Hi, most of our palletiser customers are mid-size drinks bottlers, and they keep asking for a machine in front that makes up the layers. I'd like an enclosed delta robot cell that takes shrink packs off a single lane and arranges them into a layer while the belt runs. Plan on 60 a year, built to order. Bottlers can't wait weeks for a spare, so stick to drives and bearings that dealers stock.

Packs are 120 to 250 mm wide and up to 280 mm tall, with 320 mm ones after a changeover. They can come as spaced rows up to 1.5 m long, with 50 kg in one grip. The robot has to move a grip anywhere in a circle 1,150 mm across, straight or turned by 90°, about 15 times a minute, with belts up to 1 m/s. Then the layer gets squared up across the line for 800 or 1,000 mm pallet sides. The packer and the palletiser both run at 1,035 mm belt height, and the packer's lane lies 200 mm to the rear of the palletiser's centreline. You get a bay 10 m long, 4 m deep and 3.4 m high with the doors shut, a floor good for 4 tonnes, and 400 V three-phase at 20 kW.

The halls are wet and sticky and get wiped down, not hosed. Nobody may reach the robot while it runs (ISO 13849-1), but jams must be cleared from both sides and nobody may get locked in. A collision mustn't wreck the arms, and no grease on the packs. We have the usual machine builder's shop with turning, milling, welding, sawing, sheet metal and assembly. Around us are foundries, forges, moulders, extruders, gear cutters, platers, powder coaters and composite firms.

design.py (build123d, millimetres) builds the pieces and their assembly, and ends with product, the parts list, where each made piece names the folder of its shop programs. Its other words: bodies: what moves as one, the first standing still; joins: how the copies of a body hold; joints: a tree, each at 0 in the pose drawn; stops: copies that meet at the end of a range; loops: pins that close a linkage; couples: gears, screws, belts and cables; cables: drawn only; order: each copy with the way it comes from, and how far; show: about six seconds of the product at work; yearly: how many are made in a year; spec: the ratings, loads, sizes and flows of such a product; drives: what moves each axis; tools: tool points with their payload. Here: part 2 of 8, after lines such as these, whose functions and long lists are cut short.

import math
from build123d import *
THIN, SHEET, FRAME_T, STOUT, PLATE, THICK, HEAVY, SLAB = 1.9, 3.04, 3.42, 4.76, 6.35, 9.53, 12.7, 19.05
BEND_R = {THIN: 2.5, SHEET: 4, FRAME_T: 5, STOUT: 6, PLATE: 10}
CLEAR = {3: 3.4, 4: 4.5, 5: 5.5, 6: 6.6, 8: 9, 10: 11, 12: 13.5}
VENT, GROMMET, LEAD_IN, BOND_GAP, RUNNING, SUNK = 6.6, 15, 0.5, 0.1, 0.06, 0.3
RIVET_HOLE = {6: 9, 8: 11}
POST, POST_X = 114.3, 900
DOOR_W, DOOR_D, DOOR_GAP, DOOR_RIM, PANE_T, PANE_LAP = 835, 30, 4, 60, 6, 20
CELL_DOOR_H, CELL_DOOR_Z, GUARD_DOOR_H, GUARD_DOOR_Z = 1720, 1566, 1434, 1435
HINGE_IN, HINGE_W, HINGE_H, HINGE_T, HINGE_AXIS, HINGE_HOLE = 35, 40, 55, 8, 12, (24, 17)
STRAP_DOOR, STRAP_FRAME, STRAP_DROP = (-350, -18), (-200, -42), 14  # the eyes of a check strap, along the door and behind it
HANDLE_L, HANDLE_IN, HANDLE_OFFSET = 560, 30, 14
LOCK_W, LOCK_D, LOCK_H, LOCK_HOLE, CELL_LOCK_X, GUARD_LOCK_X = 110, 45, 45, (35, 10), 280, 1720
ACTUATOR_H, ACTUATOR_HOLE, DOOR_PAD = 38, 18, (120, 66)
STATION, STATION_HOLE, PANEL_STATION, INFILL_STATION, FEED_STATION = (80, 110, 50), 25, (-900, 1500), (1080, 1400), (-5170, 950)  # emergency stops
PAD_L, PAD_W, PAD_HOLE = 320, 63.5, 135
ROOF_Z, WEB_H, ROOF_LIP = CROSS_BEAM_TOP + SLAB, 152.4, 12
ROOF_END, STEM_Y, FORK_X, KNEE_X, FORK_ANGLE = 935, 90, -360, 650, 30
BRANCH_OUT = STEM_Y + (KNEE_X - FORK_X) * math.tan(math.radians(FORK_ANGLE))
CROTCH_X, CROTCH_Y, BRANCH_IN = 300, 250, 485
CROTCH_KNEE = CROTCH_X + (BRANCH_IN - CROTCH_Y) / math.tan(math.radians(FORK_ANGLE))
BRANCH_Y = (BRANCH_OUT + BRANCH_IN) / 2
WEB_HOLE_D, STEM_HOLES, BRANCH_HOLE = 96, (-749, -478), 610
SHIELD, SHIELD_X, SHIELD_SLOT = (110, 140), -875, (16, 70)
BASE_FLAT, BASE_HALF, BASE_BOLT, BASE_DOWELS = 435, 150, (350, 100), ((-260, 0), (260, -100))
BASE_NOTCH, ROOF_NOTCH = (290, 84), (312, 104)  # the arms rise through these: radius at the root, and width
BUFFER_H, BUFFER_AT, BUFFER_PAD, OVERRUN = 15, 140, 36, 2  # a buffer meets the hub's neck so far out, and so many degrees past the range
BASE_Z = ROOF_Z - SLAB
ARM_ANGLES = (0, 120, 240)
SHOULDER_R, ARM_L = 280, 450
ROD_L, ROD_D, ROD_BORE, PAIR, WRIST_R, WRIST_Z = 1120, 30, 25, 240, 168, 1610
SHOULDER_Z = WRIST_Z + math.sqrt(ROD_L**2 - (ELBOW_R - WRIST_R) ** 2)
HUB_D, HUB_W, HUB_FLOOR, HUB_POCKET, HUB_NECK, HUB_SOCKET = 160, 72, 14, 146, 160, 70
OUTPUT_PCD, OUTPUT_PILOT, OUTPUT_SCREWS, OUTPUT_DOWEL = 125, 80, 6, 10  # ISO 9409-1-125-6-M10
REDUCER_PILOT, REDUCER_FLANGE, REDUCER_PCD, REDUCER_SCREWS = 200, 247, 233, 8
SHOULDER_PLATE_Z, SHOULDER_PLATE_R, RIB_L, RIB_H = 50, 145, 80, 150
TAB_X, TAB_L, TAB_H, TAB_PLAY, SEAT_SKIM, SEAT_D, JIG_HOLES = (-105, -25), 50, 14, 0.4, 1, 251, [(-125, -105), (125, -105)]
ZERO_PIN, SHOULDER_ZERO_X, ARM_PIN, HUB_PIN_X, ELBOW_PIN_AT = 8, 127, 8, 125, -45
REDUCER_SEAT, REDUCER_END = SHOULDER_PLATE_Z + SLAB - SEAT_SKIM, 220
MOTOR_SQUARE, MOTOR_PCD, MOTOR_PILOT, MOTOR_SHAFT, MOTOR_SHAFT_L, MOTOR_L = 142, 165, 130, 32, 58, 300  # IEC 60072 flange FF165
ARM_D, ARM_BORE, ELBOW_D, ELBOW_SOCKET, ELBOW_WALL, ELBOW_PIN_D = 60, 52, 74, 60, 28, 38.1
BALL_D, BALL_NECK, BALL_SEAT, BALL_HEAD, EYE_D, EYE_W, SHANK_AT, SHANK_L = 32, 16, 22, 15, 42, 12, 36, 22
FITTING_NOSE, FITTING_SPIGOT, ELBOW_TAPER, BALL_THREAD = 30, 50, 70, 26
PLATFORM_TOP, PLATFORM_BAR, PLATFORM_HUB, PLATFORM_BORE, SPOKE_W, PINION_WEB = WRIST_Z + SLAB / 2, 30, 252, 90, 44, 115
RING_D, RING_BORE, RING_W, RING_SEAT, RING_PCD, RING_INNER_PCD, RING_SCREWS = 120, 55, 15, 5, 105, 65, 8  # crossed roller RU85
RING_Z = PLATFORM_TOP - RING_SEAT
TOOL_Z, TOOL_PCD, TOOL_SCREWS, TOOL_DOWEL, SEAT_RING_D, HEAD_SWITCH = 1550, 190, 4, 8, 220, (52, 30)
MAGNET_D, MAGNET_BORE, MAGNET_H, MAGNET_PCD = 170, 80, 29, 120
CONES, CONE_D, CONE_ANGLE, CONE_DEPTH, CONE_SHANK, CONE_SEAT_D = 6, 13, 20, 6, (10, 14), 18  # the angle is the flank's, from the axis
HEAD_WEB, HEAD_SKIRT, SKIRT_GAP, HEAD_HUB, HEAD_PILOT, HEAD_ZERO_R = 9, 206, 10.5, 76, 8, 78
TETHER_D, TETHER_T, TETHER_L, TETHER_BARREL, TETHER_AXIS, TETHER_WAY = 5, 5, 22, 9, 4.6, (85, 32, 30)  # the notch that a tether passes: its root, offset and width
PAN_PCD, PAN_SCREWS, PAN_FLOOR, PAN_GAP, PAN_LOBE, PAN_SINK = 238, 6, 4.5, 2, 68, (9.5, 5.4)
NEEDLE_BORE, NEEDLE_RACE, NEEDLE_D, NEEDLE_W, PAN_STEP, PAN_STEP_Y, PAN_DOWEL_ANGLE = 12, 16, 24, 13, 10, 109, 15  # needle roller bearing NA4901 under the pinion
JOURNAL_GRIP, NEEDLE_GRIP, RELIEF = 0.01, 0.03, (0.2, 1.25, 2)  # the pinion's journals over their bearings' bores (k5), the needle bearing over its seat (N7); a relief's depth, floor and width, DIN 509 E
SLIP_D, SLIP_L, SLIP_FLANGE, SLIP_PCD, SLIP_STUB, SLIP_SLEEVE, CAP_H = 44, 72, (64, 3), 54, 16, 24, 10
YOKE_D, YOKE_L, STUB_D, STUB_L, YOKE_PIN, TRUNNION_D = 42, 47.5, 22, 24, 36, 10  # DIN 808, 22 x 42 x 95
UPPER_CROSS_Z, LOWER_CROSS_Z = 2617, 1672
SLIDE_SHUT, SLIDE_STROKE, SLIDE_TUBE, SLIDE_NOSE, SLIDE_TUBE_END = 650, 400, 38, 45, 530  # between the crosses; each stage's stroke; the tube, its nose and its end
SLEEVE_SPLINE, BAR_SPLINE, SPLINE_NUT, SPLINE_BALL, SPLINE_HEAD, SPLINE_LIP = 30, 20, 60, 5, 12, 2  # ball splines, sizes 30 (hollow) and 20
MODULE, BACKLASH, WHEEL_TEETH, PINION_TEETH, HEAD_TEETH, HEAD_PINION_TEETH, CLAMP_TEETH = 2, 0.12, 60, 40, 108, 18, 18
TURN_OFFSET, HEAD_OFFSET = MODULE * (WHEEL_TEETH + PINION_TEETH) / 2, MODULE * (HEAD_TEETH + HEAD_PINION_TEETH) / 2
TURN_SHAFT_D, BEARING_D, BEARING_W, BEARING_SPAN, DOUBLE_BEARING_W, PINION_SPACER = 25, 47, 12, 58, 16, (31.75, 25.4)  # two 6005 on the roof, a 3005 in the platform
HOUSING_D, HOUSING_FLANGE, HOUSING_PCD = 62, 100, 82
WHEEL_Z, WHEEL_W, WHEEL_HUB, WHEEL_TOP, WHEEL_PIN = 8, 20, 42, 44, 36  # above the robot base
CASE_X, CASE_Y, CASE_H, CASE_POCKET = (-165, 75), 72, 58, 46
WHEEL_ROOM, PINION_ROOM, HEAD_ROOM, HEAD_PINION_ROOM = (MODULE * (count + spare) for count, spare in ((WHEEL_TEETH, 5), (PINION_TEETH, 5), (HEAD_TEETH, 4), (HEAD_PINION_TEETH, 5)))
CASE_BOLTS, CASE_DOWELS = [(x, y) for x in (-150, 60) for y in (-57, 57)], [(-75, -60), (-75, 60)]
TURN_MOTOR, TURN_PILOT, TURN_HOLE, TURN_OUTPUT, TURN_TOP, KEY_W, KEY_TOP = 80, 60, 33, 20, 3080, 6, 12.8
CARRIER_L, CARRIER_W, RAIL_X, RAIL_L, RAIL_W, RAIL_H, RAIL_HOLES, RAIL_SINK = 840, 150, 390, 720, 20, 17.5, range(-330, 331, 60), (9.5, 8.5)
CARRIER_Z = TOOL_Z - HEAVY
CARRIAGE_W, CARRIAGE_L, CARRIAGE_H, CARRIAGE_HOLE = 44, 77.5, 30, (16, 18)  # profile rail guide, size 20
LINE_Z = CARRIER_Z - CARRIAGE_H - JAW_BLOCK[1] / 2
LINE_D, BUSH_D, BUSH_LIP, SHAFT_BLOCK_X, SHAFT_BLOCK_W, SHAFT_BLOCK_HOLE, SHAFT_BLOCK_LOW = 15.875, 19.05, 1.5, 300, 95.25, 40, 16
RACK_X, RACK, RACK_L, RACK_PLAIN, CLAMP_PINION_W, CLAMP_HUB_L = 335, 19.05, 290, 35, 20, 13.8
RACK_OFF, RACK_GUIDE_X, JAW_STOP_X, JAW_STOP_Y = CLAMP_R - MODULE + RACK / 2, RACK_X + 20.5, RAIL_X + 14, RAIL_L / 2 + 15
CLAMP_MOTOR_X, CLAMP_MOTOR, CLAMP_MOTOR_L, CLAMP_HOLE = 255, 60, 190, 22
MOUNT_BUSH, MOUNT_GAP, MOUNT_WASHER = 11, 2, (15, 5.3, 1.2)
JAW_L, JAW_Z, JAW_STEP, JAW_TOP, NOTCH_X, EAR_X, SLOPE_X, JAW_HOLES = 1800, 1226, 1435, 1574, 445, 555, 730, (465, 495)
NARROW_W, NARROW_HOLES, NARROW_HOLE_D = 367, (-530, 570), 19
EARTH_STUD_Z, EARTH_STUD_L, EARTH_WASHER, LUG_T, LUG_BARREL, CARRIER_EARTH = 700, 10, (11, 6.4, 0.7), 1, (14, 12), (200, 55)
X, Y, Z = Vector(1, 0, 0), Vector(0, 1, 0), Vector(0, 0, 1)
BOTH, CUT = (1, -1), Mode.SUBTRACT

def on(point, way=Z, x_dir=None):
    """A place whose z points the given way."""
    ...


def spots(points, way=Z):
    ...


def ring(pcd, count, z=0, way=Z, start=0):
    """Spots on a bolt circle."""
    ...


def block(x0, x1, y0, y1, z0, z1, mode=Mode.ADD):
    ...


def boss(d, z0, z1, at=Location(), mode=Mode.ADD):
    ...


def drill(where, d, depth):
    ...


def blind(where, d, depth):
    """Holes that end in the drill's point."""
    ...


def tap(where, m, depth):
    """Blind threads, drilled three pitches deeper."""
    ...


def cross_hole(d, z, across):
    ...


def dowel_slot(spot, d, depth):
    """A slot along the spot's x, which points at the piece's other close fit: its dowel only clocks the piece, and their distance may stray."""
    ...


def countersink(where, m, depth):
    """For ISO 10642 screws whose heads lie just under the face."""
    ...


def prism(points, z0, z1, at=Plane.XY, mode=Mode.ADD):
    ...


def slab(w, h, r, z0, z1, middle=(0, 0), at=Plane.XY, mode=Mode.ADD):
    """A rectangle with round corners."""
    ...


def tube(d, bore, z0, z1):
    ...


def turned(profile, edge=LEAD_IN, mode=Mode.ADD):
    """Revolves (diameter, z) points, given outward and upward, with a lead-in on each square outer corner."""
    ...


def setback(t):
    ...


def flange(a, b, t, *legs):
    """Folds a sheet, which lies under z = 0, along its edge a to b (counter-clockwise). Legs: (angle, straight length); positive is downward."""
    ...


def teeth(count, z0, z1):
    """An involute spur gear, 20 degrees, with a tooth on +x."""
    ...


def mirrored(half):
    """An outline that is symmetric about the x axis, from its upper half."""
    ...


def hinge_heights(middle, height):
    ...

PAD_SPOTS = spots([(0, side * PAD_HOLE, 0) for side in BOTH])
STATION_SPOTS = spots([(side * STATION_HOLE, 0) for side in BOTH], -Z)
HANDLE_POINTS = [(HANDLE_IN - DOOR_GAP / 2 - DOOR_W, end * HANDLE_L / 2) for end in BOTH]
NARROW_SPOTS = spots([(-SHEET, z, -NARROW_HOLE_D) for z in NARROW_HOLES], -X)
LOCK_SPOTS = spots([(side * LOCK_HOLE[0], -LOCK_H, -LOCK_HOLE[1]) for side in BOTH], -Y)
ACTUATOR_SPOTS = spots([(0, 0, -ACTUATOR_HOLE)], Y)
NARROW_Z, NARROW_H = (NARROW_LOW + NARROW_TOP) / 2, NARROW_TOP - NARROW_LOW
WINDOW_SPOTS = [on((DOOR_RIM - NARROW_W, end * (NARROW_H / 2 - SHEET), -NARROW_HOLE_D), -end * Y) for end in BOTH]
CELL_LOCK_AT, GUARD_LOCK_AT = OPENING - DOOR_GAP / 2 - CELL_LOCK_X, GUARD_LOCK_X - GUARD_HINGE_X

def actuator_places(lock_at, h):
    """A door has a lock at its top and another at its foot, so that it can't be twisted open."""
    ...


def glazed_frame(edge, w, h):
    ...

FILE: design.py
def make_door(h, lock_at):
    with BuildPart() as door:
        glazed_frame(-DOOR_GAP / 2, DOOR_W, h)
        drill(spots([(-HINGE_HOLE[0], z, 0) for z in hinge_heights(0, h)]), RIVET_HOLE[6], SHEET)
        drill(spots(HANDLE_POINTS), CLEAR[6], SHEET)
        countersink([place * spot for place in actuator_places(lock_at, h) for spot in ACTUATOR_SPOTS], 4, SHEET)
    return door.part


def make_cell_door():
    return make_door(CELL_DOOR_H, CELL_LOCK_AT)


def make_guard_door():
    return make_door(GUARD_DOOR_H, GUARD_LOCK_AT)


def make_narrow_frame():
    with BuildPart() as frame:
        glazed_frame(0, NARROW_W, NARROW_H)
        drill(NARROW_SPOTS + WINDOW_SPOTS, CLEAR[6], SHEET)
    return frame.part


def make_pane(w, h):
    with BuildPart() as pane:
        slab(w - 2 * (DOOR_RIM - PANE_LAP), h - 2 * (DOOR_RIM - PANE_LAP), 5, -PANE_T, 0)
    return pane.part


def leaf_spots(side):
    return spots([(side * HINGE_HOLE[0], row * HINGE_HOLE[1], HINGE_T) for row in BOTH])


def make_post_leaf(swing):
    axis = on((0, 0, HINGE_AXIS), Y)
    stop = [Vector(0, HINGE_AXIS)] + [Vector(-reach, -HINGE_AXIS).rotate(Axis.Z, -swing - past) + Vector(0, HINGE_AXIS) for reach, past in ((9.5, 0), (16, 0), (14, 30))]
    with BuildPart() as leaf:
        slab(HINGE_W - 9, HINGE_H, 4, 0, HINGE_T, ((HINGE_W + 9) / 2, 0))
        for end in BOTH:
            boss(16, end * 10, end * HINGE_H / 2, axis)
            block(0, 13, end * 10, end * HINGE_H / 2, 2, HINGE_T)
            prism(stop, *sorted((end * (HINGE_H / 2 - 5), end * HINGE_H / 2)), Plane.XZ)
        boss(8, -10, 10, axis)
        drill(leaf_spots(1), CLEAR[6], HINGE_T)
    return leaf.part


def make_door_leaf():
    axis = on((0, 0, HINGE_AXIS), Y)
    with BuildPart() as leaf:
        slab(HINGE_W - 9, HINGE_H - 10.2, 4, 0, HINGE_T, (-(HINGE_W + 9) / 2, 0))
        boss(16, -9.95, 9.95, axis)
        block(-13, 0, -9.95, 9.95, 2, HINGE_T)
        boss(8 + RUNNING, -10, 10, axis, CUT)
        drill(leaf_spots(-1), CLEAR[6], HINGE_T)
    return leaf.part


def make_handle_end():
    with BuildPart() as end:
        block(HANDLE_OFFSET - 28, HANDLE_OFFSET + 28, -8, 8, 0, 59)
        for side in BOTH:
            slab(52, 18, 8, side * 5 - 3, side * 5 + 3, (HANDLE_OFFSET, 48), Plane.XZ, CUT)
        drill(spots([(0, 0, 0)], -Z), 6, 14)
    return end.part


def make_handle_bar():
    with BuildPart() as bar:
        slab(52, 18, 8, 2 - HANDLE_L / 2, HANDLE_L / 2 - 2, (HANDLE_OFFSET, 48), Plane.XZ)
    return bar.part


def make_strap_eye():
    with BuildPart() as eye:
        prism([(-15, 0), (-15, -16), (-7, -24), (7, -24), (15, -16), (15, 0)], -PLATE / 2, PLATE / 2)
        drill(spots([(0, -STRAP_DROP, PLATE / 2)]), CLEAR[8], PLATE)
    return eye.part


def make_door_lock():
    with BuildPart() as lock:
        slab(LOCK_W, LOCK_H, 3, -LOCK_D, 0, (0, -LOCK_H / 2))
        drill(LOCK_SPOTS, CLEAR[6], LOCK_H)
    return lock.part


def make_lock_actuator():
    """The lock's coded armature. It fills the door's tray under the flange, so that it can't turn on its screw and its face meets the magnet."""
    bend = SHEET + BEND_R[SHEET]
    with BuildPart() as actuator:
        prism([(-SHEET, -DOOR_D), (-SHEET, -bend), (-bend, -SHEET), (-ACTUATOR_H, -SHEET), (-ACTUATOR_H, -DOOR_D)], -LOCK_W / 2, LOCK_W / 2, Plane.YZ)
        drill(ACTUATOR_SPOTS, 4, SHEET + 12)
    return actuator.part


def make_door_pad():
    """On a base beam or a sill, under a door's lower lock or a window's free corner; z up, y from the door's face inward."""
    w, d = DOOR_PAD
    with BuildPart() as pad:
        slab(w, d, 6, -PLATE, 0, (0, d / 2 + 4))
        drill(spots([(side * LOCK_HOLE[0], DOOR_D + LOCK_HOLE[1]) for side in BOTH] + [(0, NARROW_HOLE_D)]), 6, PLATE)
    return pad.part


def make_bumper(d, h):
    with BuildPart() as bumper:
        turned([(0, 0), (d, 0), (d, 0.4 * h), (0.6 * d, h), (0, h)], 0)
    return bumper.part


def make_tie_mount():
    with BuildPart() as mount:
        slab(40, 28, 4, 0, 4)
        prism([(-14, 4), (14, 4), (5, 20), (-5, 20)], -6, 6, Plane.XZ)
        slab(8, 4, 1, -6, 6, (0, 12), Plane.XZ, CUT)
    return mount.part


def make_stop_station(reset):
    w, h, d = STATION
    with BuildPart() as box:
        slab(w, h, 8, 0, d)
        if reset:
            boss(22, d, d + 5, Pos(0, -32))
        boss(24, d, d + 10, Pos(0, 20))
        boss(40, d + 10, d + 22, Pos(0, 20))
        fillet(box.edges().sort_by(Axis.Z)[-1], 6)
        drill(STATION_SPOTS, 6, 12)
    return box.part


# ---------------------------------------------------------------- roof beam and robot base

BASE_OUTLINE = [(Rot(0, 0, angle) * Pos(BASE_FLAT, side * BASE_HALF)).position for angle in ARM_ANGLES for side in (-1, 1)]
BASE_SPOTS = [Rot(0, 0, angle) * Pos(BASE_BOLT[0], side * BASE_BOLT[1]) for angle in ARM_ANGLES for side in BOTH]
PAD_PLACES = [Pos(-POST_X, 0), Pos(POST_X, -BRANCH_Y), Pos(POST_X, BRANCH_Y)]
HOUSING_SPOTS, RETAINER_SPOTS = ring(HOUSING_PCD, 4, start=45), ring(HOUSING_PCD, 4)


def roof_outline():
    lip, skew = ROOF_LIP, ROOF_LIP * math.tan(math.radians(FORK_ANGLE / 2))
    half = [(-ROOF_END - lip, STEM_Y + lip), (FORK_X - skew, STEM_Y + lip), (KNEE_X - skew, BRANCH_OUT + lip), (ROOF_END + lip, BRANCH_OUT + lip),
            (ROOF_END + lip, BRANCH_IN - lip), (CROTCH_KNEE + skew, BRANCH_IN - lip), (CROTCH_X + lip, CROTCH_Y - 2 * skew)]
    prism(mirrored(half), -HEAVY, 0)


def roof_opening():
    slab(CASE_X[1] - CASE_X[0] + 40, 2 * CASE_Y + 20, 25, -HEAVY, 0, (sum(CASE_X) / 2 - 10, 0), mode=CUT)


def arm_notches(root, width, t):
    with BuildSketch(Plane.XY.offset(-t)) as notches:
        with PolarLocations(BASE_FLAT, len(ARM_ANGLES)):
            RectangleRounded(2 * (BASE_FLAT - root), width, 10)
    extrude(notches.sketch, t, dir=Z, mode=CUT)


def make_roof_top():
    with BuildPart() as plate:
        roof_outline()
        roof_opening()
    return plate.part


def make_roof_bottom():
    with BuildPart() as plate:
        roof_outline()
        prism(BASE_OUTLINE, -HEAVY, 0)
        for pad in PAD_PLACES:
            slab(2 * (ROOF_END + ROOF_LIP - POST_X), PAD_L, 12, -HEAVY, 0, pad.position)
        roof_opening()
        arm_notches(*ROOF_NOTCH, HEAVY)
        drill(BASE_SPOTS + [pad * spot for pad in PAD_PLACES for spot in PAD_SPOTS], CLEAR[12], HEAVY)
        drill(spots(BASE_DOWELS), 10.02, HEAVY)
    return plate.part


def make_outer_web():
    slope, half = math.radians(FORK_ANGLE), WEB_H / 2
    inner, outer = BEND_R[PLATE] * math.tan(slope / 2), setback(PLATE) * math.tan(slope / 2)
    branch = Pos(FORK_X, 0, 0) * Rot(0, -FORK_ANGLE, 0)
    with BuildPart() as web:
        block(-ROOF_END, FORK_X - inner, -half, half, -PLATE, 0)
        flange((FORK_X - inner, -half), (FORK_X - inner, half), PLATE, (-FORK_ANGLE, (KNEE_X - FORK_X) / math.cos(slope) - inner - outer), (FORK_ANGLE, ROOF_END - KNEE_X - outer))
        drill([Pos(x, 0, 0) for x in STEM_HOLES] + [branch * Pos(BRANCH_HOLE, 0, 0)], WEB_HOLE_D, PLATE)
    return web.part


def make_roof_shield():
    """A bright plate with two slots for cable ties, on the stem's end."""
    with BuildPart() as plate:
        slab(*SHIELD, 6, -SHEET, 0)
        for side in BOTH:
            slab(*SHIELD_SLOT, 7, -SHEET, 0, (side * SHIELD[0] / 5, SHIELD[1] / 6), mode=CUT)
    return plate.part


def make_crotch_web():
    slope, half = math.radians(FORK_ANGLE), WEB_H / 2
    first, second = BEND_R[PLATE] * math.tan(math.pi / 4 - slope / 2), BEND_R[PLATE] * math.tan(slope / 2)
    legs = (FORK_ANGLE - 90, (BRANCH_IN - CROTCH_Y) / math.sin(slope) - first - second), (-FORK_ANGLE, ROOF_END - CROTCH_KNEE - second)
    with BuildPart() as web:
        block(first - CROTCH_Y, CROTCH_Y - first, -half, half, -PLATE, 0)
        for side in BOTH:
            flange((side * (CROTCH_Y - first), -side * half), (side * (CROTCH_Y - first), side * half), PLATE, *legs)
        drill([Location()], WEB_HOLE_D, PLATE)
    return web.part


def make_robot_base():
    with BuildPart() as base:
        prism(BASE_OUTLINE, -SLAB, 0)
        arm_notches(*BASE_NOTCH, SLAB)
        drill([Location()], HOUSING_D + 0.4, SLAB)
        drill(BASE_SPOTS, 12, SLAB)
        drill(spots(CASE_BOLTS), 8, SLAB)
        drill(HOUSING_SPOTS + RETAINER_SPOTS + spots(CASE_DOWELS), 6, SLAB)
        drill(spots(BASE_DOWELS), 10, SLAB)
        with Locations(*[Rot(0, 0, angle) * Pos(SHOULDER_R + x, SHOULDER_PLATE_Z + SLAB / 2, -SLAB / 2) for angle in ARM_ANGLES for x in TAB_X]):
            Box(TAB_L + TAB_PLAY, SLAB + TAB_PLAY, SLAB, mode=CUT)
    return base.part


def make_buffer_pad():
    """Welded across a notch of the base, at the slope of the raised arm."""
    with BuildPart() as pad:
        block(-BUFFER_PAD / 2, BUFFER_PAD / 2, -BASE_NOTCH[1] / 2, BASE_NOTCH[1] / 2, -HEAVY, 0)
        drill([Location()], 8, HEAVY)
    return pad.part


def make_buffer():
    with BuildPart() as buffer:
        turned([(0, -12), (8, -12), (8, 0), (30, 0), (30, 10), (22, BUFFER_H), (0, BUFFER_H)], 0)
    return buffer.part


# ---------------------------------------------------------------- shoulders: z along the axis, x along the arm, y downward

REDUCER_SPOTS = ring(REDUCER_PCD, REDUCER_SCREWS, REDUCER_SEAT + 12, start=22.5)
MOTOR_SPOTS = ring(MOTOR_PCD, 4, REDUCER_END + 14, start=45)
HUB_SPOTS = ring(OUTPUT_PCD, OUTPUT_SCREWS, HUB_W / 2 - HUB_FLOOR, -Z)
OUTPUT_DOWEL_SPOT = Rot(0, 0, 180 / OUTPUT_SCREWS) * Pos(OUTPUT_PCD / 2, 0, HUB_W / 2)
SHOULDER_ZERO = (SHOULDER_ZERO_X, -(HUB_W + ZERO_PIN) / 2)  # a pin in this hole meets the hub's neck when the arm is level: the encoder's zero
ARM_TUBE_X = (HUB_NECK - HUB_SOCKET, ARM_L - ELBOW_WALL)


def make_shoulder_plate():
    """Its tabs are plug-welded in the base's slots. The weldment is stress-relieved, and then seat, bore and holes are cut."""
    top = SHOULDER_Z - BASE_Z
    with BuildPart() as plate:
        boss(2 * SHOULDER_PLATE_R, -SLAB, 0)
        block(-SHOULDER_PLATE_R, SHOULDER_PLATE_R, top, 0, -SLAB, 0)
        block(-SHOULDER_PLATE_R, SHOULDER_PLATE_R, -SHOULDER_PLATE_R, top, -SLAB, 0, CUT)
        for x in TAB_X:
            block(x - TAB_L / 2, x + TAB_L / 2, top - TAB_H, top, -SLAB, 0)
        drill([Location()], SEAT_D, SEAT_SKIM)
        drill([Location()], REDUCER_PILOT + 0.05, SLAB)
        drill(ring(REDUCER_PCD, REDUCER_SCREWS, start=22.5) + [Pos(SHOULDER_ZERO)], 8, SLAB)
        drill(spots(JIG_HOLES), CLEAR[8], SLAB)
    return plate.part


def make_shoulder_rib():
    with BuildPart() as rib:
        prism([(0, -15), (15, 0), (RIB_L, 0), (RIB_L, -15), (15, 20 - RIB_H), (0, 20 - RIB_H)], -THICK, 0)
    return rib.part


def make_reducer_housing():
    seat, end = REDUCER_SEAT, REDUCER_END
    with BuildPart() as housing:
        turned([(180, 44), (REDUCER_PILOT, 44), (REDUCER_PILOT, seat), (REDUCER_FLANGE, seat), (REDUCER_FLANGE, seat + 12), (196, seat + 12), (196, 135), (150, 145), (140, end - 20),
                (60, end - 20), (60, 160), (124, 160), (124, 122), (172, 122), (172, 118), (180, 118)], 0)
        slab(MOTOR_SQUARE, MOTOR_SQUARE, 10, end - 20, end)
        boss(MOTOR_PILOT, end - 5, end, mode=CUT)
        boss(60, end - 20, end, mode=CUT)
        drill(REDUCER_SPOTS, CLEAR[8], 12)
        drill(ring(MOTOR_PCD, 4, end, start=45), 10, 20)
    return housing.part


def make_reducer_output():
    face, journal = HUB_W / 2, 150 - RUNNING
    with BuildPart() as carrier:
        turned([(OUTPUT_PILOT, face), (HUB_D, face), (HUB_D, 55.9), (journal, 55.9), (journal, 76.1), (158, 76.1), (158, 97.9), (journal, 97.9), (journal, 118), (120, 118), (120, 155),
                (25, 155), (25, 66), (0, 66), (0, face + 8), (OUTPUT_PILOT, face + 8)], 0)
        drill(ring(OUTPUT_PCD, OUTPUT_SCREWS, face, -Z), 10, 20)
        drill([OUTPUT_DOWEL_SPOT * Rot(180, 0, 0)], OUTPUT_DOWEL, 12)
    return carrier.part


def make_reducer_sun():
    mouth, floor = REDUCER_END - 6, REDUCER_END - MOTOR_SHAFT_L - 2
    with BuildPart() as sun:
        turned([(0, 67), (24, 67), (24, 156), (59.9, 156), (59.9, mouth), (MOTOR_SHAFT, mouth), (MOTOR_SHAFT, floor), (0, floor)], 0)
        block(0, 19.3, -5, 5, floor + 2, mouth, CUT)
    return sun.part


def make_motor_housing():
    face, end = REDUCER_END, REDUCER_END + MOTOR_L
    with BuildPart() as housing:
        slab(MOTOR_SQUARE, MOTOR_SQUARE, 10, face, face + 14)
        boss(MOTOR_PILOT, face - 4, face)
        with BuildSketch(Plane.XY.offset(face + 14)):
            RegularPolygon(MOTOR_SQUARE / 2 - 1, 8, major_radius=False, rotation=22.5)
        extrude(amount=MOTOR_L - 14)
        block(-20, 20, -100, -68, end - 70, end - 30)
        turned([(0, face - 4), (40, face - 4), (40, face + 4), (72, face + 4), (72, face + 21), (126, face + 21), (126, face + 195), (72, face + 195), (72, face + 212),
                (110, face + 212), (110, face + 255), (58, face + 255), (58, end - 6), (0, end - 6)], 0, CUT)
        drill(MOTOR_SPOTS, CLEAR[10], 14)
    return housing.part


def make_motor_rotor():
    face, journal = REDUCER_END, 35 - RUNNING
    with BuildPart() as rotor:
        turned([(0, face - MOTOR_SHAFT_L), (MOTOR_SHAFT, face - MOTOR_SHAFT_L), (MOTOR_SHAFT, face - 6), (journal, face - 6), (journal, face + 21.1), (42, face + 21.1), (42, face + 40), (78, face + 40), (78, face + 176),
                (42, face + 176), (42, face + 194.9), (journal, face + 194.9), (journal, face + 212), (25, face + 212), (25, face + 255), (10, face + 255), (10, face + 280), (0, face + 280)], 0)
        block(0, 19, -5, 5, face - MOTOR_SHAFT_L + 4, face - 9)
    return rotor.part


def make_arm_hub():
    half = HUB_W / 2
    with BuildPart() as hub:
        with BuildSketch(Plane.XY.offset(-half)) as outline:
            Circle(HUB_D / 2)
            Rectangle(HUB_NECK, HUB_W, align=(Align.MIN, Align.CENTER))
            fillet([v for v in outline.vertices() if 0 < v.X < HUB_D / 2 and abs(abs(v.Y) - half) < 0.01], 40)
        extrude(amount=HUB_W)
        boss(OUTPUT_PILOT - 0.04, half, half + 5)
        boss(HUB_POCKET, -half, half - HUB_FLOOR, mode=CUT)
        drill([on((HUB_NECK, 0, 0), X)], ARM_D + 2 * BOND_GAP, HUB_SOCKET)
        drill(HUB_SPOTS, CLEAR[10], HUB_FLOOR)
        dowel_slot(OUTPUT_DOWEL_SPOT, OUTPUT_DOWEL, HUB_FLOOR)
        drill([Pos(HUB_PIN_X, 0, half)], ARM_PIN, HUB_W)
    return hub.part


def make_arm_tube():
    """Pins through its two holes keep the elbow pin parallel to the shoulder's axis, and the arm's length true, while the epoxy sets."""
    with BuildPart() as arm:
        tube(ARM_D, ARM_BORE, *ARM_TUBE_X)
        for z in (HUB_PIN_X, ARM_L + ELBOW_PIN_AT):
            cross_hole(ARM_PIN + 0.05, z, ARM_D)
    return arm.part


def make_elbow_head():
    mouth, bore = -ELBOW_WALL - ELBOW_SOCKET, ARM_D + 2 * BOND_GAP
    with BuildPart() as head:
        turned([(0, -ELBOW_WALL), (bore, -ELBOW_WALL), (bore, mouth), (ELBOW_D - 6, mouth), (ELBOW_D, mouth + 40), (ELBOW_D, 18), (ELBOW_D - 24, 30), (0, 30)])
        drill([on((0, ELBOW_D / 2, 0), Y)], ELBOW_PIN_D + BOND_GAP, ELBOW_D)
        drill([on((0, ELBOW_D / 2, ELBOW_PIN_AT), Y), Pos(0, 0, 30)], ARM_PIN, ELBOW_D)
    return head.part


def make_elbow_pin():
    end = PAIR - BALL_SEAT
    with BuildPart() as pin:
        turned([(0, -end), (22, -end), (ELBOW_PIN_D, ELBOW_TAPER - end), (ELBOW_PIN_D, end - ELBOW_TAPER), (22, end), (0, end)])
        tap([on((0, 0, side * end), side * Z) for side in BOTH], 10, BALL_THREAD)
        cross_hole(ARM_PIN, 0, ELBOW_PIN_D)
    return pin.part


# ---------------------------------------------------------------- rods: z along the rod, from the middle of its ball

def make_ball():
    with BuildPart() as ball:
        Sphere(BALL_D / 2)
        boss(BALL_NECK, -BALL_SEAT, BALL_HEAD)
        boss(BALL_D, BALL_HEAD, BALL_D, mode=CUT)
        boss(10.2, -BALL_SEAT, BALL_HEAD, mode=CUT)
    return ball.part


def make_rod_end():
    with BuildPart() as eye:
        boss(EYE_D, -EYE_W / 2, EYE_W / 2, on((0, 0, 0), Y))
        turned([(0, 18), (11, 18), (11, SHANK_AT - 8), (17, SHANK_AT - 5), (17, SHANK_AT), (12, SHANK_AT), (12, SHANK_AT + SHANK_L), (0, SHANK_AT + SHANK_L)], 0)
        with Locations(on((0, 0, 0), Y)):
            Sphere((BALL_D + RUNNING) / 2, mode=CUT)
    return eye.part


def make_rod_fitting():
    shoulder, spigot = SHANK_AT + FITTING_NOSE, ROD_BORE - 2 * BOND_GAP
    with BuildPart() as fitting:
        turned([(0, SHANK_AT), (18, SHANK_AT), (ROD_D, shoulder - 6), (ROD_D, shoulder), (spigot, shoulder), (spigot, shoulder + FITTING_SPIGOT), (0, shoulder + FITTING_SPIGOT)])
        tap([on((0, 0, SHANK_AT), -Z)], 12, SHANK_L + 3)
    return fitting.part


# ---------------------------------------------------------------- platform, head gear and release coupling

# The last stage of the turning gear, 6 to 1, rides on the platform. The telescopic shaft so carries a sixth of the torque, and the head sees a sixth of its play and a 36th of its wind-up.
# A permanent magnet draws the gripper's seat ring onto six steep cones with 4.5 kN, also without power. With the rated load, and no friction, that holds 930 N m in turning or 300 N m in tilting.
# The drive's peak of 450 N m takes 1.7 kN of the pull and the weights 0.9 kN, which leaves 1.8 kN for tilt and side force.
# In a collision, or when the controller finds one in the motors' torque and pulses the magnet's coil, the gripper comes off the cones and the switch stops the robot.
# It falls 19 into four tethers, so that from the gripping height its jaws stay 22 over the belt; its cable has the slack for that.
SEAT_TOP = TOOL_Z + THICK
DISC_Z, HEAD_LOW = SEAT_TOP + MAGNET_H, SEAT_TOP + SKIRT_GAP
DISC_TOP, CAP_TOP, PLATFORM_LOW = DISC_Z + HEAD_WEB, RING_Z + RING_W + CAP_H, WRIST_Z - SLAB / 2
PAN_Z = DISC_TOP - WHEEL_W - PAN_GAP - PAN_FLOOR
PINION_AXIS, HEAD_ZERO = Pos(0, HEAD_OFFSET), Rot(0, 0, 210) * Pos(HEAD_ZERO_R, 0)  # a pin through platform and wheel gives the encoder's zero
RING_SPOTS, INNER_RING_SPOTS = ring(RING_PCD, RING_SCREWS, RING_W - 5.4), ring(RING_INNER_PCD, RING_SCREWS, DISC_Z, -Z)
CAP_SPOTS, SLIP_SPOTS = ring(RING_PCD, RING_SCREWS, CAP_TOP), ring(SLIP_PCD, 2, CAP_TOP + SLIP_FLANGE[1])
MAGNET_SPOTS, PAN_SPOTS = ring(MAGNET_PCD, 6, SEAT_TOP + 8, -Z), ring(PAN_PCD, PAN_SCREWS, PAN_Z + PAN_SINK[1], -Z)
CONE_SPOTS, CONE_SEAT_SPOTS = ring(TOOL_PCD, CONES, HEAD_LOW, -Z, 180 / CONES), ring(TOOL_PCD, CONES, start=180 / CONES)
TOOL_SPOTS, TOOL_DOWELS = ring(TOOL_PCD, TOOL_SCREWS, start=180 / TOOL_SCREWS), ring(TOOL_PCD, 2)
TETHER_HANDS = [BOTH[k % 2] for k in range(TOOL_SCREWS)]  # each eye points along the bolt circle, toward the carrier's nearer long edge
TETHER_SPOTS = lambda z: [on(spot.position + Z * z, -Z, hand * Z.cross(spot.position)) for spot, hand in zip(TOOL_SPOTS, TETHER_HANDS)]
PAN_DOWELS = [Rot(0, 0, side * PAN_DOWEL_ANGLE) * Pos(0, PAN_PCD / 2) for side in BOTH]
NEEDLE_Z = PAN_Z + PAN_FLOOR - NEEDLE_W
PINION_LOW, PINION_COLLAR, PINION_SEAT = DISC_TOP - WHEEL_W - 1, PLATFORM_TOP - DOUBLE_BEARING_W, LOWER_CROSS_Z - YOKE_L
PINION_JOURNALS = ((NEEDLE_BORE + JOURNAL_GRIP, PINION_LOW, PINION_LOW - NEEDLE_W), (TURN_SHAFT_D + JOURNAL_GRIP, PINION_COLLAR, PINION_SEAT - 1))  # diameter, shoulder and free end
BALL_SEATS = [Rot(0, 0, angle) * on((WRIST_R, side * (PAIR - BALL_SEAT), 0), side * Y) for angle in ARM_ANGLES for side in BOTH]


def make_platform(stock=0):
    """The six ball seats are milled in one set-up with the bearing seats; stock is what the laser leaves on them."""
    end, top = PAIR - BALL_SEAT + stock, SLAB / 2
    with BuildPart() as platform:
        with BuildSketch(Plane.XY.offset(-top)) as outline:
            Circle(PLATFORM_HUB / 2)
            with PolarLocations(WRIST_R, len(ARM_ANGLES)):
                Rectangle(PLATFORM_BAR, 2 * end)
                Rectangle(WRIST_R, SPOKE_W, align=(Align.MAX, Align.CENTER))
            with PolarLocations(2 * WRIST_R - 110, len(ARM_ANGLES), 60):
                Rectangle(24, 2 * 110 * math.tan(math.radians(30)))
            Rectangle(WRIST_R, PINION_WEB, ARM_ANGLES[1], align=(Align.MIN, Align.MAX))
            fillet([v for v in outline.vertices() if math.hypot(v.X, v.Y) < WRIST_R + 30], 12)
        extrude(amount=SLAB)
        drill([Pos(0, 0, top)], PLATFORM_BORE, SLAB)
        drill([PINION_AXIS * Pos(0, 0, top)], BEARING_D - 4, SLAB)
        if not stock:
            drill([Pos(0, 0, top)], RING_D + 0.02, RING_SEAT)
            drill([PINION_AXIS * Pos(0, 0, top)], BEARING_D, DOUBLE_BEARING_W)
            drill(ring(RING_PCD, RING_SCREWS, top - RING_SEAT) + ring(PAN_PCD, PAN_SCREWS, top), 5, SLAB)
            drill([PINION_AXIS * Pos(0, 0, top) * spot for spot in RETAINER_SPOTS], 6, SLAB)
            drill([spot * Pos(0, 0, top) for spot in PAN_DOWELS], 6, SLAB)
            drill([HEAD_ZERO * Pos(0, 0, top)], ZERO_PIN, SLAB)
            tap(BALL_SEATS, 10, BALL_THREAD)
    return platform.part


def make_outer_ring():
    with BuildPart() as race:
        turned([(85, 0), (RING_D, 0), (RING_D, RING_W), (85, RING_W), (85, 11.5), (93, 7.5), (85, 3.5)], 0)
        drill(RING_SPOTS, CLEAR[5], RING_W)
        drill(ring(RING_PCD, RING_SCREWS, RING_W), 9.5, 5.4)
    return race.part

def make_inner_ring():
    with BuildPart() as race:
        turned([(RING_BORE, 0), (85 - RUNNING, 0), (85 - RUNNING, 3.5), (93 - RUNNING, 7.5), (85 - RUNNING, 11.5), (85 - RUNNING, RING_W), (RING_BORE, RING_W)], 0)
        drill(ring(RING_INNER_PCD, RING_SCREWS, RING_W), 5, RING_W)
    return race.part


def make_head_shaft():
    """The wheel of the last stage: its hub hangs in the inner ring, and its skirt carries the cones."""
    low, bore, room, pilot = DISC_TOP - WHEEL_W, SLIP_D + 2, MAGNET_D + 2, RING_BORE - 0.05
    with BuildPart() as shaft:
        teeth(HEAD_TEETH, low, DISC_TOP)
        boss(room + 2, low, DISC_TOP, mode=CUT)
        turned([(SLIP_SLEEVE, DISC_Z), (room - 1.6, DISC_Z), (room, DISC_Z - 0.8), (room, HEAD_LOW), (HEAD_SKIRT, HEAD_LOW), (HEAD_SKIRT, low - 1), (HEAD_SKIRT + 2, low), (HEAD_SKIRT + 2, low + 1),
                (HEAD_SKIRT, DISC_TOP), (HEAD_HUB + 2, DISC_TOP), (HEAD_HUB, DISC_TOP + 1), (HEAD_HUB, RING_Z), (pilot, RING_Z), (pilot, RING_Z + HEAD_PILOT), (bore, RING_Z + HEAD_PILOT),
                (bore, DISC_TOP + 1), (bore - 2, DISC_TOP), (SLIP_SLEEVE, DISC_TOP)])
        drill(INNER_RING_SPOTS, CLEAR[5], RING_Z - DISC_Z)
        drill(ring(MAGNET_PCD, len(MAGNET_SPOTS), DISC_TOP), 6, HEAD_WEB)
        drill([HEAD_ZERO * Pos(0, 0, DISC_TOP)], ZERO_PIN, HEAD_WEB)
        blind(CONE_SPOTS, CONE_SHANK[0], CONE_SHANK[1] + 2)
        tap(TETHER_SPOTS(HEAD_LOW), 8, 15)
    return shaft.part


def relief(d, shoulder, end):
    """Lets the grinding wheel run out at a journal's shoulder."""
    (depth, floor, width), way = RELIEF, math.copysign(1, end - shoulder)
    turned([(d - 2 * depth, shoulder), (d + 1, shoulder), (d + 1, shoulder + way * width), (d, shoulder + way * width), (d - 2 * depth, shoulder + way * floor)], 0, CUT)


def make_head_pinion(stock=0):
    """Its teeth lie between two bearings. Of their peak load of 4.4 kN, the needle bearing in the pan takes 2.5 and the ball bearing in the platform 1.9.
    Both journals are ground after hardening; stock is what the lathe leaves on them."""
    (journal, low, foot), (neck, collar, top) = ((d + 2 * stock, shoulder, end) for d, shoulder, end in PINION_JOURNALS)
    with BuildPart() as pinion:
        teeth(HEAD_PINION_TEETH, low, DISC_TOP + 1)
        turned([(0, foot), (journal, foot), (journal, low), (20, low), (30.8, DISC_TOP + 1), (30, DISC_TOP + 2), (30, collar),
                (neck, collar), (neck, top), (STUB_D, top), (STUB_D, PINION_SEAT + STUB_L), (0, PINION_SEAT + STUB_L)])
        if not stock:
            for sizes in PINION_JOURNALS:
                relief(*sizes)
        cross_hole(8, LOWER_CROSS_Z - YOKE_PIN, STUB_D)
    return pinion.part


def make_pinion_spacer():
    length = LOWER_CROSS_Z - YOKE_L - PLATFORM_TOP
    with BuildPart() as spacer:
        tube(*PINION_SPACER, 0, length)
    return spacer.part


def make_gear_pan():
    """Keeps the gears' grease off the packs, and carries the pinion's lower bearing; two dowels set it on the platform. The wheel's skirt runs in its floor with a narrow gap."""
    low = PAN_Z - PAN_STEP
    with BuildPart() as pan:
        boss(PLATFORM_HUB, low, PLATFORM_LOW)
        slab(PAN_LOBE, 2 * PAN_LOBE, 25, low, PLATFORM_LOW, (0, HEAD_OFFSET - PAN_LOBE / 2))
        fillet([e for e in pan.edges().filter_by(Axis.Z) if PLATFORM_HUB / 4 < e.center().Y < HEAD_OFFSET], 12)
        block(-PLATFORM_HUB, PLATFORM_HUB, -PLATFORM_HUB, PAN_STEP_Y, low, PAN_Z, CUT)
        boss(HEAD_ROOM, PAN_Z + PAN_FLOOR, PLATFORM_LOW, mode=CUT)
        boss(HEAD_PINION_ROOM, PAN_Z + PAN_FLOOR, PLATFORM_LOW, PINION_AXIS, CUT)
        boss(NEEDLE_D - NEEDLE_GRIP, NEEDLE_Z, PLATFORM_LOW, PINION_AXIS, CUT)
        boss(HEAD_SKIRT + 2, PAN_Z, PLATFORM_LOW, mode=CUT)
        drill(PAN_SPOTS, CLEAR[5], PLATFORM_LOW - PAN_Z)
        drill(ring(PAN_PCD, PAN_SCREWS, PAN_Z, -Z), *PAN_SINK)
        blind([spot * Pos(0, 0, PLATFORM_LOW) for spot in PAN_DOWELS], 6.02, 14)
    return pan.part


def make_head_magnet():
    with BuildPart() as magnet:
        turned([(MAGNET_BORE, SEAT_TOP), (MAGNET_D, SEAT_TOP), (MAGNET_D, DISC_Z), (MAGNET_BORE, DISC_Z)], 1)
        drill(MAGNET_SPOTS, CLEAR[6], MAGNET_H)
        drill(ring(MAGNET_PCD, len(MAGNET_SPOTS), SEAT_TOP, -Z), 11, 8)
    return magnet.part


def cone_at(depth):
    """A cone's diameter so far under the seat ring's face."""
    return CONE_D - 2 * depth * math.tan(math.radians(CONE_ANGLE))


def make_cone_pin():
    """The pins are set in retaining compound with the seat ring drawn on, so that all six bear."""
    (d, length), tip = CONE_SHANK, SKIRT_GAP + CONE_DEPTH
    with BuildPart() as pin:
        turned([(0, -length), (d - BOND_GAP, -length), (d - BOND_GAP, 0), (CONE_D, 0), (CONE_D, SKIRT_GAP), (cone_at(CONE_DEPTH), tip), (0, tip)])
    return pin.part


def make_cone_seat():
    d = CONE_SEAT_D + 0.03
    with BuildPart() as bush:
        turned([(cone_at(THICK), -THICK), (d, -THICK), (d, 0), (CONE_D, 0)])
    return bush.part


def tether_ways(t):
    root, offset, width = TETHER_WAY
    for spot, hand in zip(TOOL_SPOTS, TETHER_HANDS):
        slab(2 * width, width, 10, -t, 0, (root + width, hand * offset), Plane((0, 0, 0), spot.position, Z), CUT)


def make_seat_ring(slotted=True):
    """One of the carrier's dowels locates it in a reamed hole, and the other clocks it in a milled slot, which the laser's blank lacks."""
    with BuildPart() as seat:
        tube(SEAT_RING_D, MAGNET_BORE, -THICK, 0)
        tether_ways(THICK)
        drill(TOOL_SPOTS, 8, THICK)
        drill(TOOL_DOWELS[:1], TOOL_DOWEL + 0.02, THICK)
        if slotted:
            dowel_slot(TOOL_DOWELS[1], TOOL_DOWEL, THICK)
        drill([Pos(HEAD_SWITCH)], 20, THICK)
        drill(CONE_SEAT_SPOTS, CONE_SEAT_D, THICK)
    return seat.part


def make_tether_eye():
    with BuildPart() as eye:
        slab(TETHER_L, 16, 7.9, 0, TETHER_T, (TETHER_L / 2 - 8, 0))
        boss(TETHER_BARREL, 8, TETHER_L, on((0, 0, TETHER_AXIS), X))
        boss(8.4, 0, TETHER_T, mode=CUT)
    return eye.part


def make_slip_ring_cap():
    low = CAP_TOP - CAP_H
    with BuildPart() as cap:
        turned([(92, low), (RING_D, low), (RING_D, CAP_TOP), (SLIP_D + 0.2, CAP_TOP), (SLIP_D + 0.2, low + 2), (92, low + 2)])
        drill(CAP_SPOTS, CLEAR[5], CAP_H)
        drill(SLIP_SPOTS, 4, CAP_H + SLIP_FLANGE[1])
    return cap.part


SLIP_LOW, SLIP_PLUG = DISC_TOP + 3, DISC_Z - 10


def slip_rotor(play, mode):
    stub, drum = SLIP_STUB + play, SLIP_D - 14 + play
    turned([(0, SLIP_PLUG), (stub, SLIP_PLUG), (stub, SLIP_LOW + 6 - play), (drum, SLIP_LOW + 6 - play), (drum, SLIP_LOW + SLIP_L - 8 + play), (0, SLIP_LOW + SLIP_L - 8 + play)], 0, mode)


def make_slip_ring():
    with BuildPart() as stator:
        boss(SLIP_D, SLIP_LOW, SLIP_LOW + SLIP_L)
        boss(SLIP_FLANGE[0], CAP_TOP, CAP_TOP + SLIP_FLANGE[1])
        slip_rotor(RUNNING, CUT)
        drill(SLIP_SPOTS, CLEAR[4], SLIP_FLANGE[1])
    return stator.part


def make_slip_rotor():
    with BuildPart() as rotor:
        slip_rotor(0, Mode.ADD)
    return rotor.part


def make_head_switch():
    with BuildPart() as switch:
        boss(8, -45, 0)
    return switch.part


# ---------------------------------------------------------------- turning gear, from the top of the robot base

TURN_MOTOR_SPOTS = spots([(a * TURN_HOLE, b * TURN_HOLE, 10) for a in BOTH for b in BOTH])
HOUSING_FLANGE_Z, OUTPUT_END = -SLAB - 10, on((0, 0, WHEEL_Z - 0.5 - CASE_H), -Z)


def make_turn_housing():
    low = -BEARING_SPAN - 5
    with BuildPart() as housing:
        turned([(BEARING_D - 4, low), (HOUSING_D, low), (HOUSING_D, HOUSING_FLANGE_Z), (HOUSING_FLANGE, HOUSING_FLANGE_Z), (HOUSING_FLANGE, -SLAB), (HOUSING_D, -SLAB), (HOUSING_D, 0),
                (BEARING_D, 0), (BEARING_D, -BEARING_SPAN), (BEARING_D - 4, -BEARING_SPAN)])
        drill([Pos(0, 0, -SLAB) * spot for spot in HOUSING_SPOTS], CLEAR[6], 10)
    return housing.part


def make_bearing_spacer():
    length = BEARING_SPAN - 2 * BEARING_W
    with BuildPart() as spacer:
        turned([(BEARING_D - 6, 0), (BEARING_D - 0.2, 0), (BEARING_D - 0.2, length), (BEARING_D - 6, length)])
    return spacer.part


def make_bearing_retainer():
    with BuildPart() as retainer:
        tube(HOUSING_FLANGE, BEARING_D - 4, -THIN, 0)
        drill(RETAINER_SPOTS, CLEAR[6], THIN)
    return retainer.part


def make_turn_shaft():
    seat, collar = UPPER_CROSS_Z + YOKE_L - ROOF_Z, TURN_SHAFT_D + 5
    with BuildPart() as shaft:
        turned([(0, seat - STUB_L), (STUB_D, seat - STUB_L), (STUB_D, seat), (collar, seat), (collar, -BEARING_SPAN), (TURN_SHAFT_D, -BEARING_SPAN), (TURN_SHAFT_D, WHEEL_TOP), (0, WHEEL_TOP)])
        cross_hole(8, WHEEL_PIN, TURN_SHAFT_D)
        cross_hole(8, UPPER_CROSS_Z + YOKE_PIN - ROOF_Z, STUB_D)
    return shaft.part


def make_turn_wheel():
    with BuildPart() as wheel:
        teeth(WHEEL_TEETH, WHEEL_Z, WHEEL_Z + WHEEL_W)
        boss(31, 0, WHEEL_Z)
        boss(WHEEL_HUB, WHEEL_Z + WHEEL_W, WHEEL_TOP)
        boss(TURN_SHAFT_D + 0.02, 0, WHEEL_TOP, mode=CUT)
        chamfer([e for e in wheel.edges().filter_by(GeomType.CIRCLE) if e.center().Z < 0.01 or e.center().Z > WHEEL_TOP - 0.01], LEAD_IN)
        cross_hole(8, WHEEL_PIN, WHEEL_HUB)
    return wheel.part


def make_turn_pinion():
    with BuildPart() as pinion:
        teeth(PINION_TEETH, 0, WHEEL_W + 2)
        boss(TURN_OUTPUT, 0, WHEEL_W + 2, mode=CUT)
        chamfer([e for e in pinion.edges().filter_by(GeomType.CIRCLE) if e.radius < TURN_OUTPUT], LEAD_IN)
        block(0, KEY_TOP, -KEY_W / 2, KEY_W / 2, 0, WHEEL_W + 2, CUT)  # DIN 6885 keyway
    return pinion.part


def make_turn_case():
    with BuildPart() as case:
        slab(CASE_X[1] - CASE_X[0], 2 * CASE_Y, 15, 0, CASE_H, (sum(CASE_X) / 2, 0))
        boss(WHEEL_ROOM, 0, CASE_POCKET, mode=CUT)
        boss(PINION_ROOM, 0, CASE_POCKET - 10, Pos(-TURN_OFFSET, 0), CUT)
        boss(TURN_PILOT + 0.02, CASE_POCKET - 10, CASE_H, Pos(-TURN_OFFSET, 0), CUT)
        drill(spots([(x, y, CASE_H) for x, y in CASE_BOLTS]), CLEAR[8], CASE_H)
        tap([Pos(-TURN_OFFSET, 0, CASE_H - 10) * spot for spot in TURN_MOTOR_SPOTS], 6, 13)
        blind(spots(CASE_DOWELS, -Z), 6.02, 14)
    return case.part


def make_turn_motor():
    top = TURN_TOP - ROOF_Z - CASE_H
    with BuildPart() as motor:
        slab(TURN_MOTOR, TURN_MOTOR, 5, 0, 10)
        boss(TURN_PILOT, -8, 0)
        boss(TURN_MOTOR - 4, 10, 110)
        with BuildSketch(Plane.XY.offset(110)):
            Rectangle(TURN_MOTOR, TURN_MOTOR)
            chamfer(vertices(), 24)
        extrude(amount=top - 110)
        boss(24, 0, 45, on((-TURN_MOTOR / 2, 0, top - 45), -X))
        boss(22, top - 45, top, Pos(-TURN_MOTOR / 2 - 34, 0))
        turned([(0, -8), (25 + RUNNING, -8), (25 + RUNNING, 19.9), (45, 19.9), (45, 40.1), (0, 40.1)], 0, CUT)
        drill(TURN_MOTOR_SPOTS, CLEAR[6], 10)
    return motor.part


def make_turn_output():
    shoulder, end = WHEEL_Z + WHEEL_W + 1 - CASE_H, OUTPUT_END.position.Z
    with BuildPart() as shaft:
        turned([(0, end), (TURN_OUTPUT, end), (TURN_OUTPUT, shoulder), (25, shoulder), (25, 20), (44, 20), (44, 40), (0, 40)], 0)
        block(0, TURN_OUTPUT / 2 + 2.5, -KEY_W / 2, KEY_W / 2, end + 2, shoulder - 2)
        tap([OUTPUT_END], 6, 16)  # DIN 332 centre hole
    return shaft.part


# ---------------------------------------------------------------- telescopic shaft

# One bought cardan shaft of two stages. Their preloaded ball splines slide under torque and have no play; each one's head stops at the nut that it runs in.
# The crosses can stand 650 to 1450 apart. The arms' buffers keep them 680 apart at least, and the working circle needs 1350 at most.
SLIDE_L, SLIDE_SLANT = math.hypot(HEAD_OFFSET, UPPER_CROSS_Z - LOWER_CROSS_Z), math.degrees(math.atan2(HEAD_OFFSET, UPPER_CROSS_Z - LOWER_CROSS_Z))
SLIDE_OUT = (SLIDE_L - SLIDE_SHUT) / 2
SLIDE_RANGE = [-SLIDE_OUT, SLIDE_STROKE - SLIDE_OUT]


def make_yoke(pinned):
    with BuildPart() as yoke:
        with BuildSketch(Plane.YZ):
            Circle(8)
            Rectangle(16, 24, align=(Align.CENTER, Align.MIN))
        extrude(amount=YOKE_D / 2, both=True)
        block(-14, 14, -8, 8, -8, 24, CUT)
        boss(YOKE_D, -8, 24, mode=Mode.INTERSECT)
        boss(YOKE_D, 23, YOKE_L)
        cross_hole(TRUNNION_D + RUNNING, 0, YOKE_D)
        if pinned:
            boss(STUB_D + 0.02, YOKE_L - STUB_L - 1, YOKE_L, mode=CUT)
            cross_hole(8, YOKE_PIN, YOKE_D)
    return yoke.part


def make_cross():
    with BuildPart() as cross:
        for way in (X, Y):
            boss(13, -13.95, 13.95, on((0, 0, 0), way))
            boss(TRUNNION_D, -20, 20, on((0, 0, 0), way))
        Box(16, 16, 15)
    return cross.part


def spline(d, z0, z1, play=0):
    """A shaft with four ball tracks; with play, its room in the nut."""
    with BuildSketch(Plane.XY.offset(z0)) as section:
        Circle((d + play) / 2)
        with PolarLocations(d / 2 + 1, 4, 45):
            Circle((SPLINE_BALL - play) / 2, mode=CUT)
    extrude(section.sketch, z1 - z0, dir=Z, mode=CUT if play else Mode.ADD)


def spline_nut(d, end):
    """The nut in a stage's end, and behind it the bore in which the next stage's head runs."""
    spline(d, end - SPLINE_NUT, end, RUNNING / 2)
    boss(d + 2 * SPLINE_LIP, end - SPLINE_NUT - SLIDE_STROKE - SPLINE_HEAD, end - SPLINE_NUT, mode=CUT)


def make_slide_tube():
    end = SLIDE_TUBE_END
    with BuildPart() as stage:
        turned([(0, YOKE_L), (SLIDE_TUBE, YOKE_L), (SLIDE_TUBE, end - SPLINE_NUT - 16), (SLIDE_NOSE, end - SPLINE_NUT - 6), (SLIDE_NOSE, end), (0, end)], 0)
        spline_nut(SLEEVE_SPLINE, end)
    return stage.part


def make_slide_sleeve():
    neck, end = SLIDE_TUBE_END - SPLINE_NUT - SLIDE_STROKE, SLIDE_SHUT - YOKE_L
    with BuildPart() as stage:
        boss(SLEEVE_SPLINE + 2 * SPLINE_LIP - 0.2, neck - SPLINE_HEAD, neck)
        spline(SLEEVE_SPLINE, neck, SLIDE_TUBE_END)
        boss(SLIDE_TUBE, SLIDE_TUBE_END, end)
        spline_nut(BAR_SPLINE, end)
    return stage.part


def make_slide_bar():
    neck = YOKE_L + SPLINE_NUT + SLIDE_STROKE
    with BuildPart() as bar:
        spline(BAR_SPLINE, YOKE_L, neck)
        boss(BAR_SPLINE + 2 * SPLINE_LIP - 0.2, neck, neck + SPLINE_HEAD)
    return bar.part


# ---------------------------------------------------------------- gripper

SHAFT_BLOCK_PLACES = [Pos(-SHAFT_BLOCK_X, 0) * Rot(0, 0, 180), Pos(0, 0), Pos(SHAFT_BLOCK_X, 0)]
SHAFT_BLOCK_SPOTS = spots([(0, side * SHAFT_BLOCK_HOLE, -SHAFT_BLOCK_LOW) for side in BOTH], -Z)
CLAMP_MOTOR_POINTS = [(CLAMP_MOTOR_X + a * CLAMP_HOLE, b * CLAMP_HOLE) for a in BOTH for b in BOTH]
CARRIAGE_POINTS = [(a * CARRIAGE_HOLE[0], b * CARRIAGE_HOLE[1]) for a in BOTH for b in BOTH]
CARRIAGE_SPOTS = spots([(x, y, -CARRIAGE_H) for x, y in CARRIAGE_POINTS], -Z)
JAW_SPOTS = spots([(side * x, LINE_Z, -PLATE) for side in BOTH for x in JAW_HOLES], -Z)
JAW_STOP_POINTS = [(end * JAW_STOP_X, side * JAW_STOP_Y) for end in BOTH for side in BOTH]  # beside the rails' ends, where the carriages meet them
CLAMP_MOTOR_SPOTS = spots([(CARRIER_Z - LINE_Z - MOUNT_GAP, y, x - CLAMP_MOTOR_X) for x, y in CLAMP_MOTOR_POINTS], X)
CLAMP_PIN_Z = -(CLAMP_PINION_W + CLAMP_HUB_L) / 2


def make_carrier():
    with BuildPart() as carrier:
        with BuildSketch(Plane.XY.offset(-HEAVY)) as outline:
            Rectangle(CARRIER_L, CARRIER_W)
            with Locations(*[(side * RAIL_X, 0) for side in BOTH]):
                RectangleRounded(CARRIER_L - 2 * RAIL_X, 2 * JAW_STOP_Y + 32, 10)
            fillet([v for v in outline.vertices() if abs(v.X) < RAIL_X and abs(v.Y) < CARRIER_W], 60)
            Circle(SEAT_RING_D / 2)
            with Locations((-200, 0)):
                SlotOverall(145, 70, mode=CUT)
            with Locations((165, 0)):
                SlotOverall(80, 60, mode=CUT)
        extrude(amount=HEAVY)
        tether_ways(HEAVY)
        drill([Location()], 60, HEAVY)
        drill([Pos(HEAD_SWITCH)], 8.5, HEAVY)
        drill(TOOL_SPOTS, CLEAR[8], HEAVY)
        drill(TOOL_DOWELS, TOOL_DOWEL, HEAVY)
        drill(spots(JAW_STOP_POINTS), 8, HEAVY)
        drill(spots([(end * RACK_GUIDE_X, 0) for end in BOTH]), CLEAR[6], HEAVY)
        drill(spots([(side * RAIL_X, y) for side in BOTH for y in RAIL_HOLES]), 5, HEAVY)
        drill([place * Pos(0, side * SHAFT_BLOCK_HOLE) for place in SHAFT_BLOCK_PLACES for side in BOTH], 6, HEAVY)
        drill(spots(CLAMP_MOTOR_POINTS), MOUNT_BUSH, HEAVY)
        drill([Pos(CARRIER_EARTH)], 6, HEAVY)
    return carrier.part


def rail_section(play):
    half = [(RAIL_W / 2 + play, play), (RAIL_W / 2 + play, -5 - play), (7.5 + play, -7.5), (7.5 + play, -9.5), (RAIL_W / 2 + play, -12 + play), (RAIL_W / 2 + play, -RAIL_H - play)]
    return half + [(-x, z) for x, z in half[::-1]]


def rail_spots(holes, sunk=0):
    return spots([(0, y, sunk - RAIL_H) for y in holes], -Z)


def make_rail(length, holes):
    with BuildPart() as rail:
        prism(rail_section(0), -length / 2, length / 2, Plane.XZ)
        drill(rail_spots(holes), 6, RAIL_H)
        drill(rail_spots(holes), *RAIL_SINK)
    return rail.part
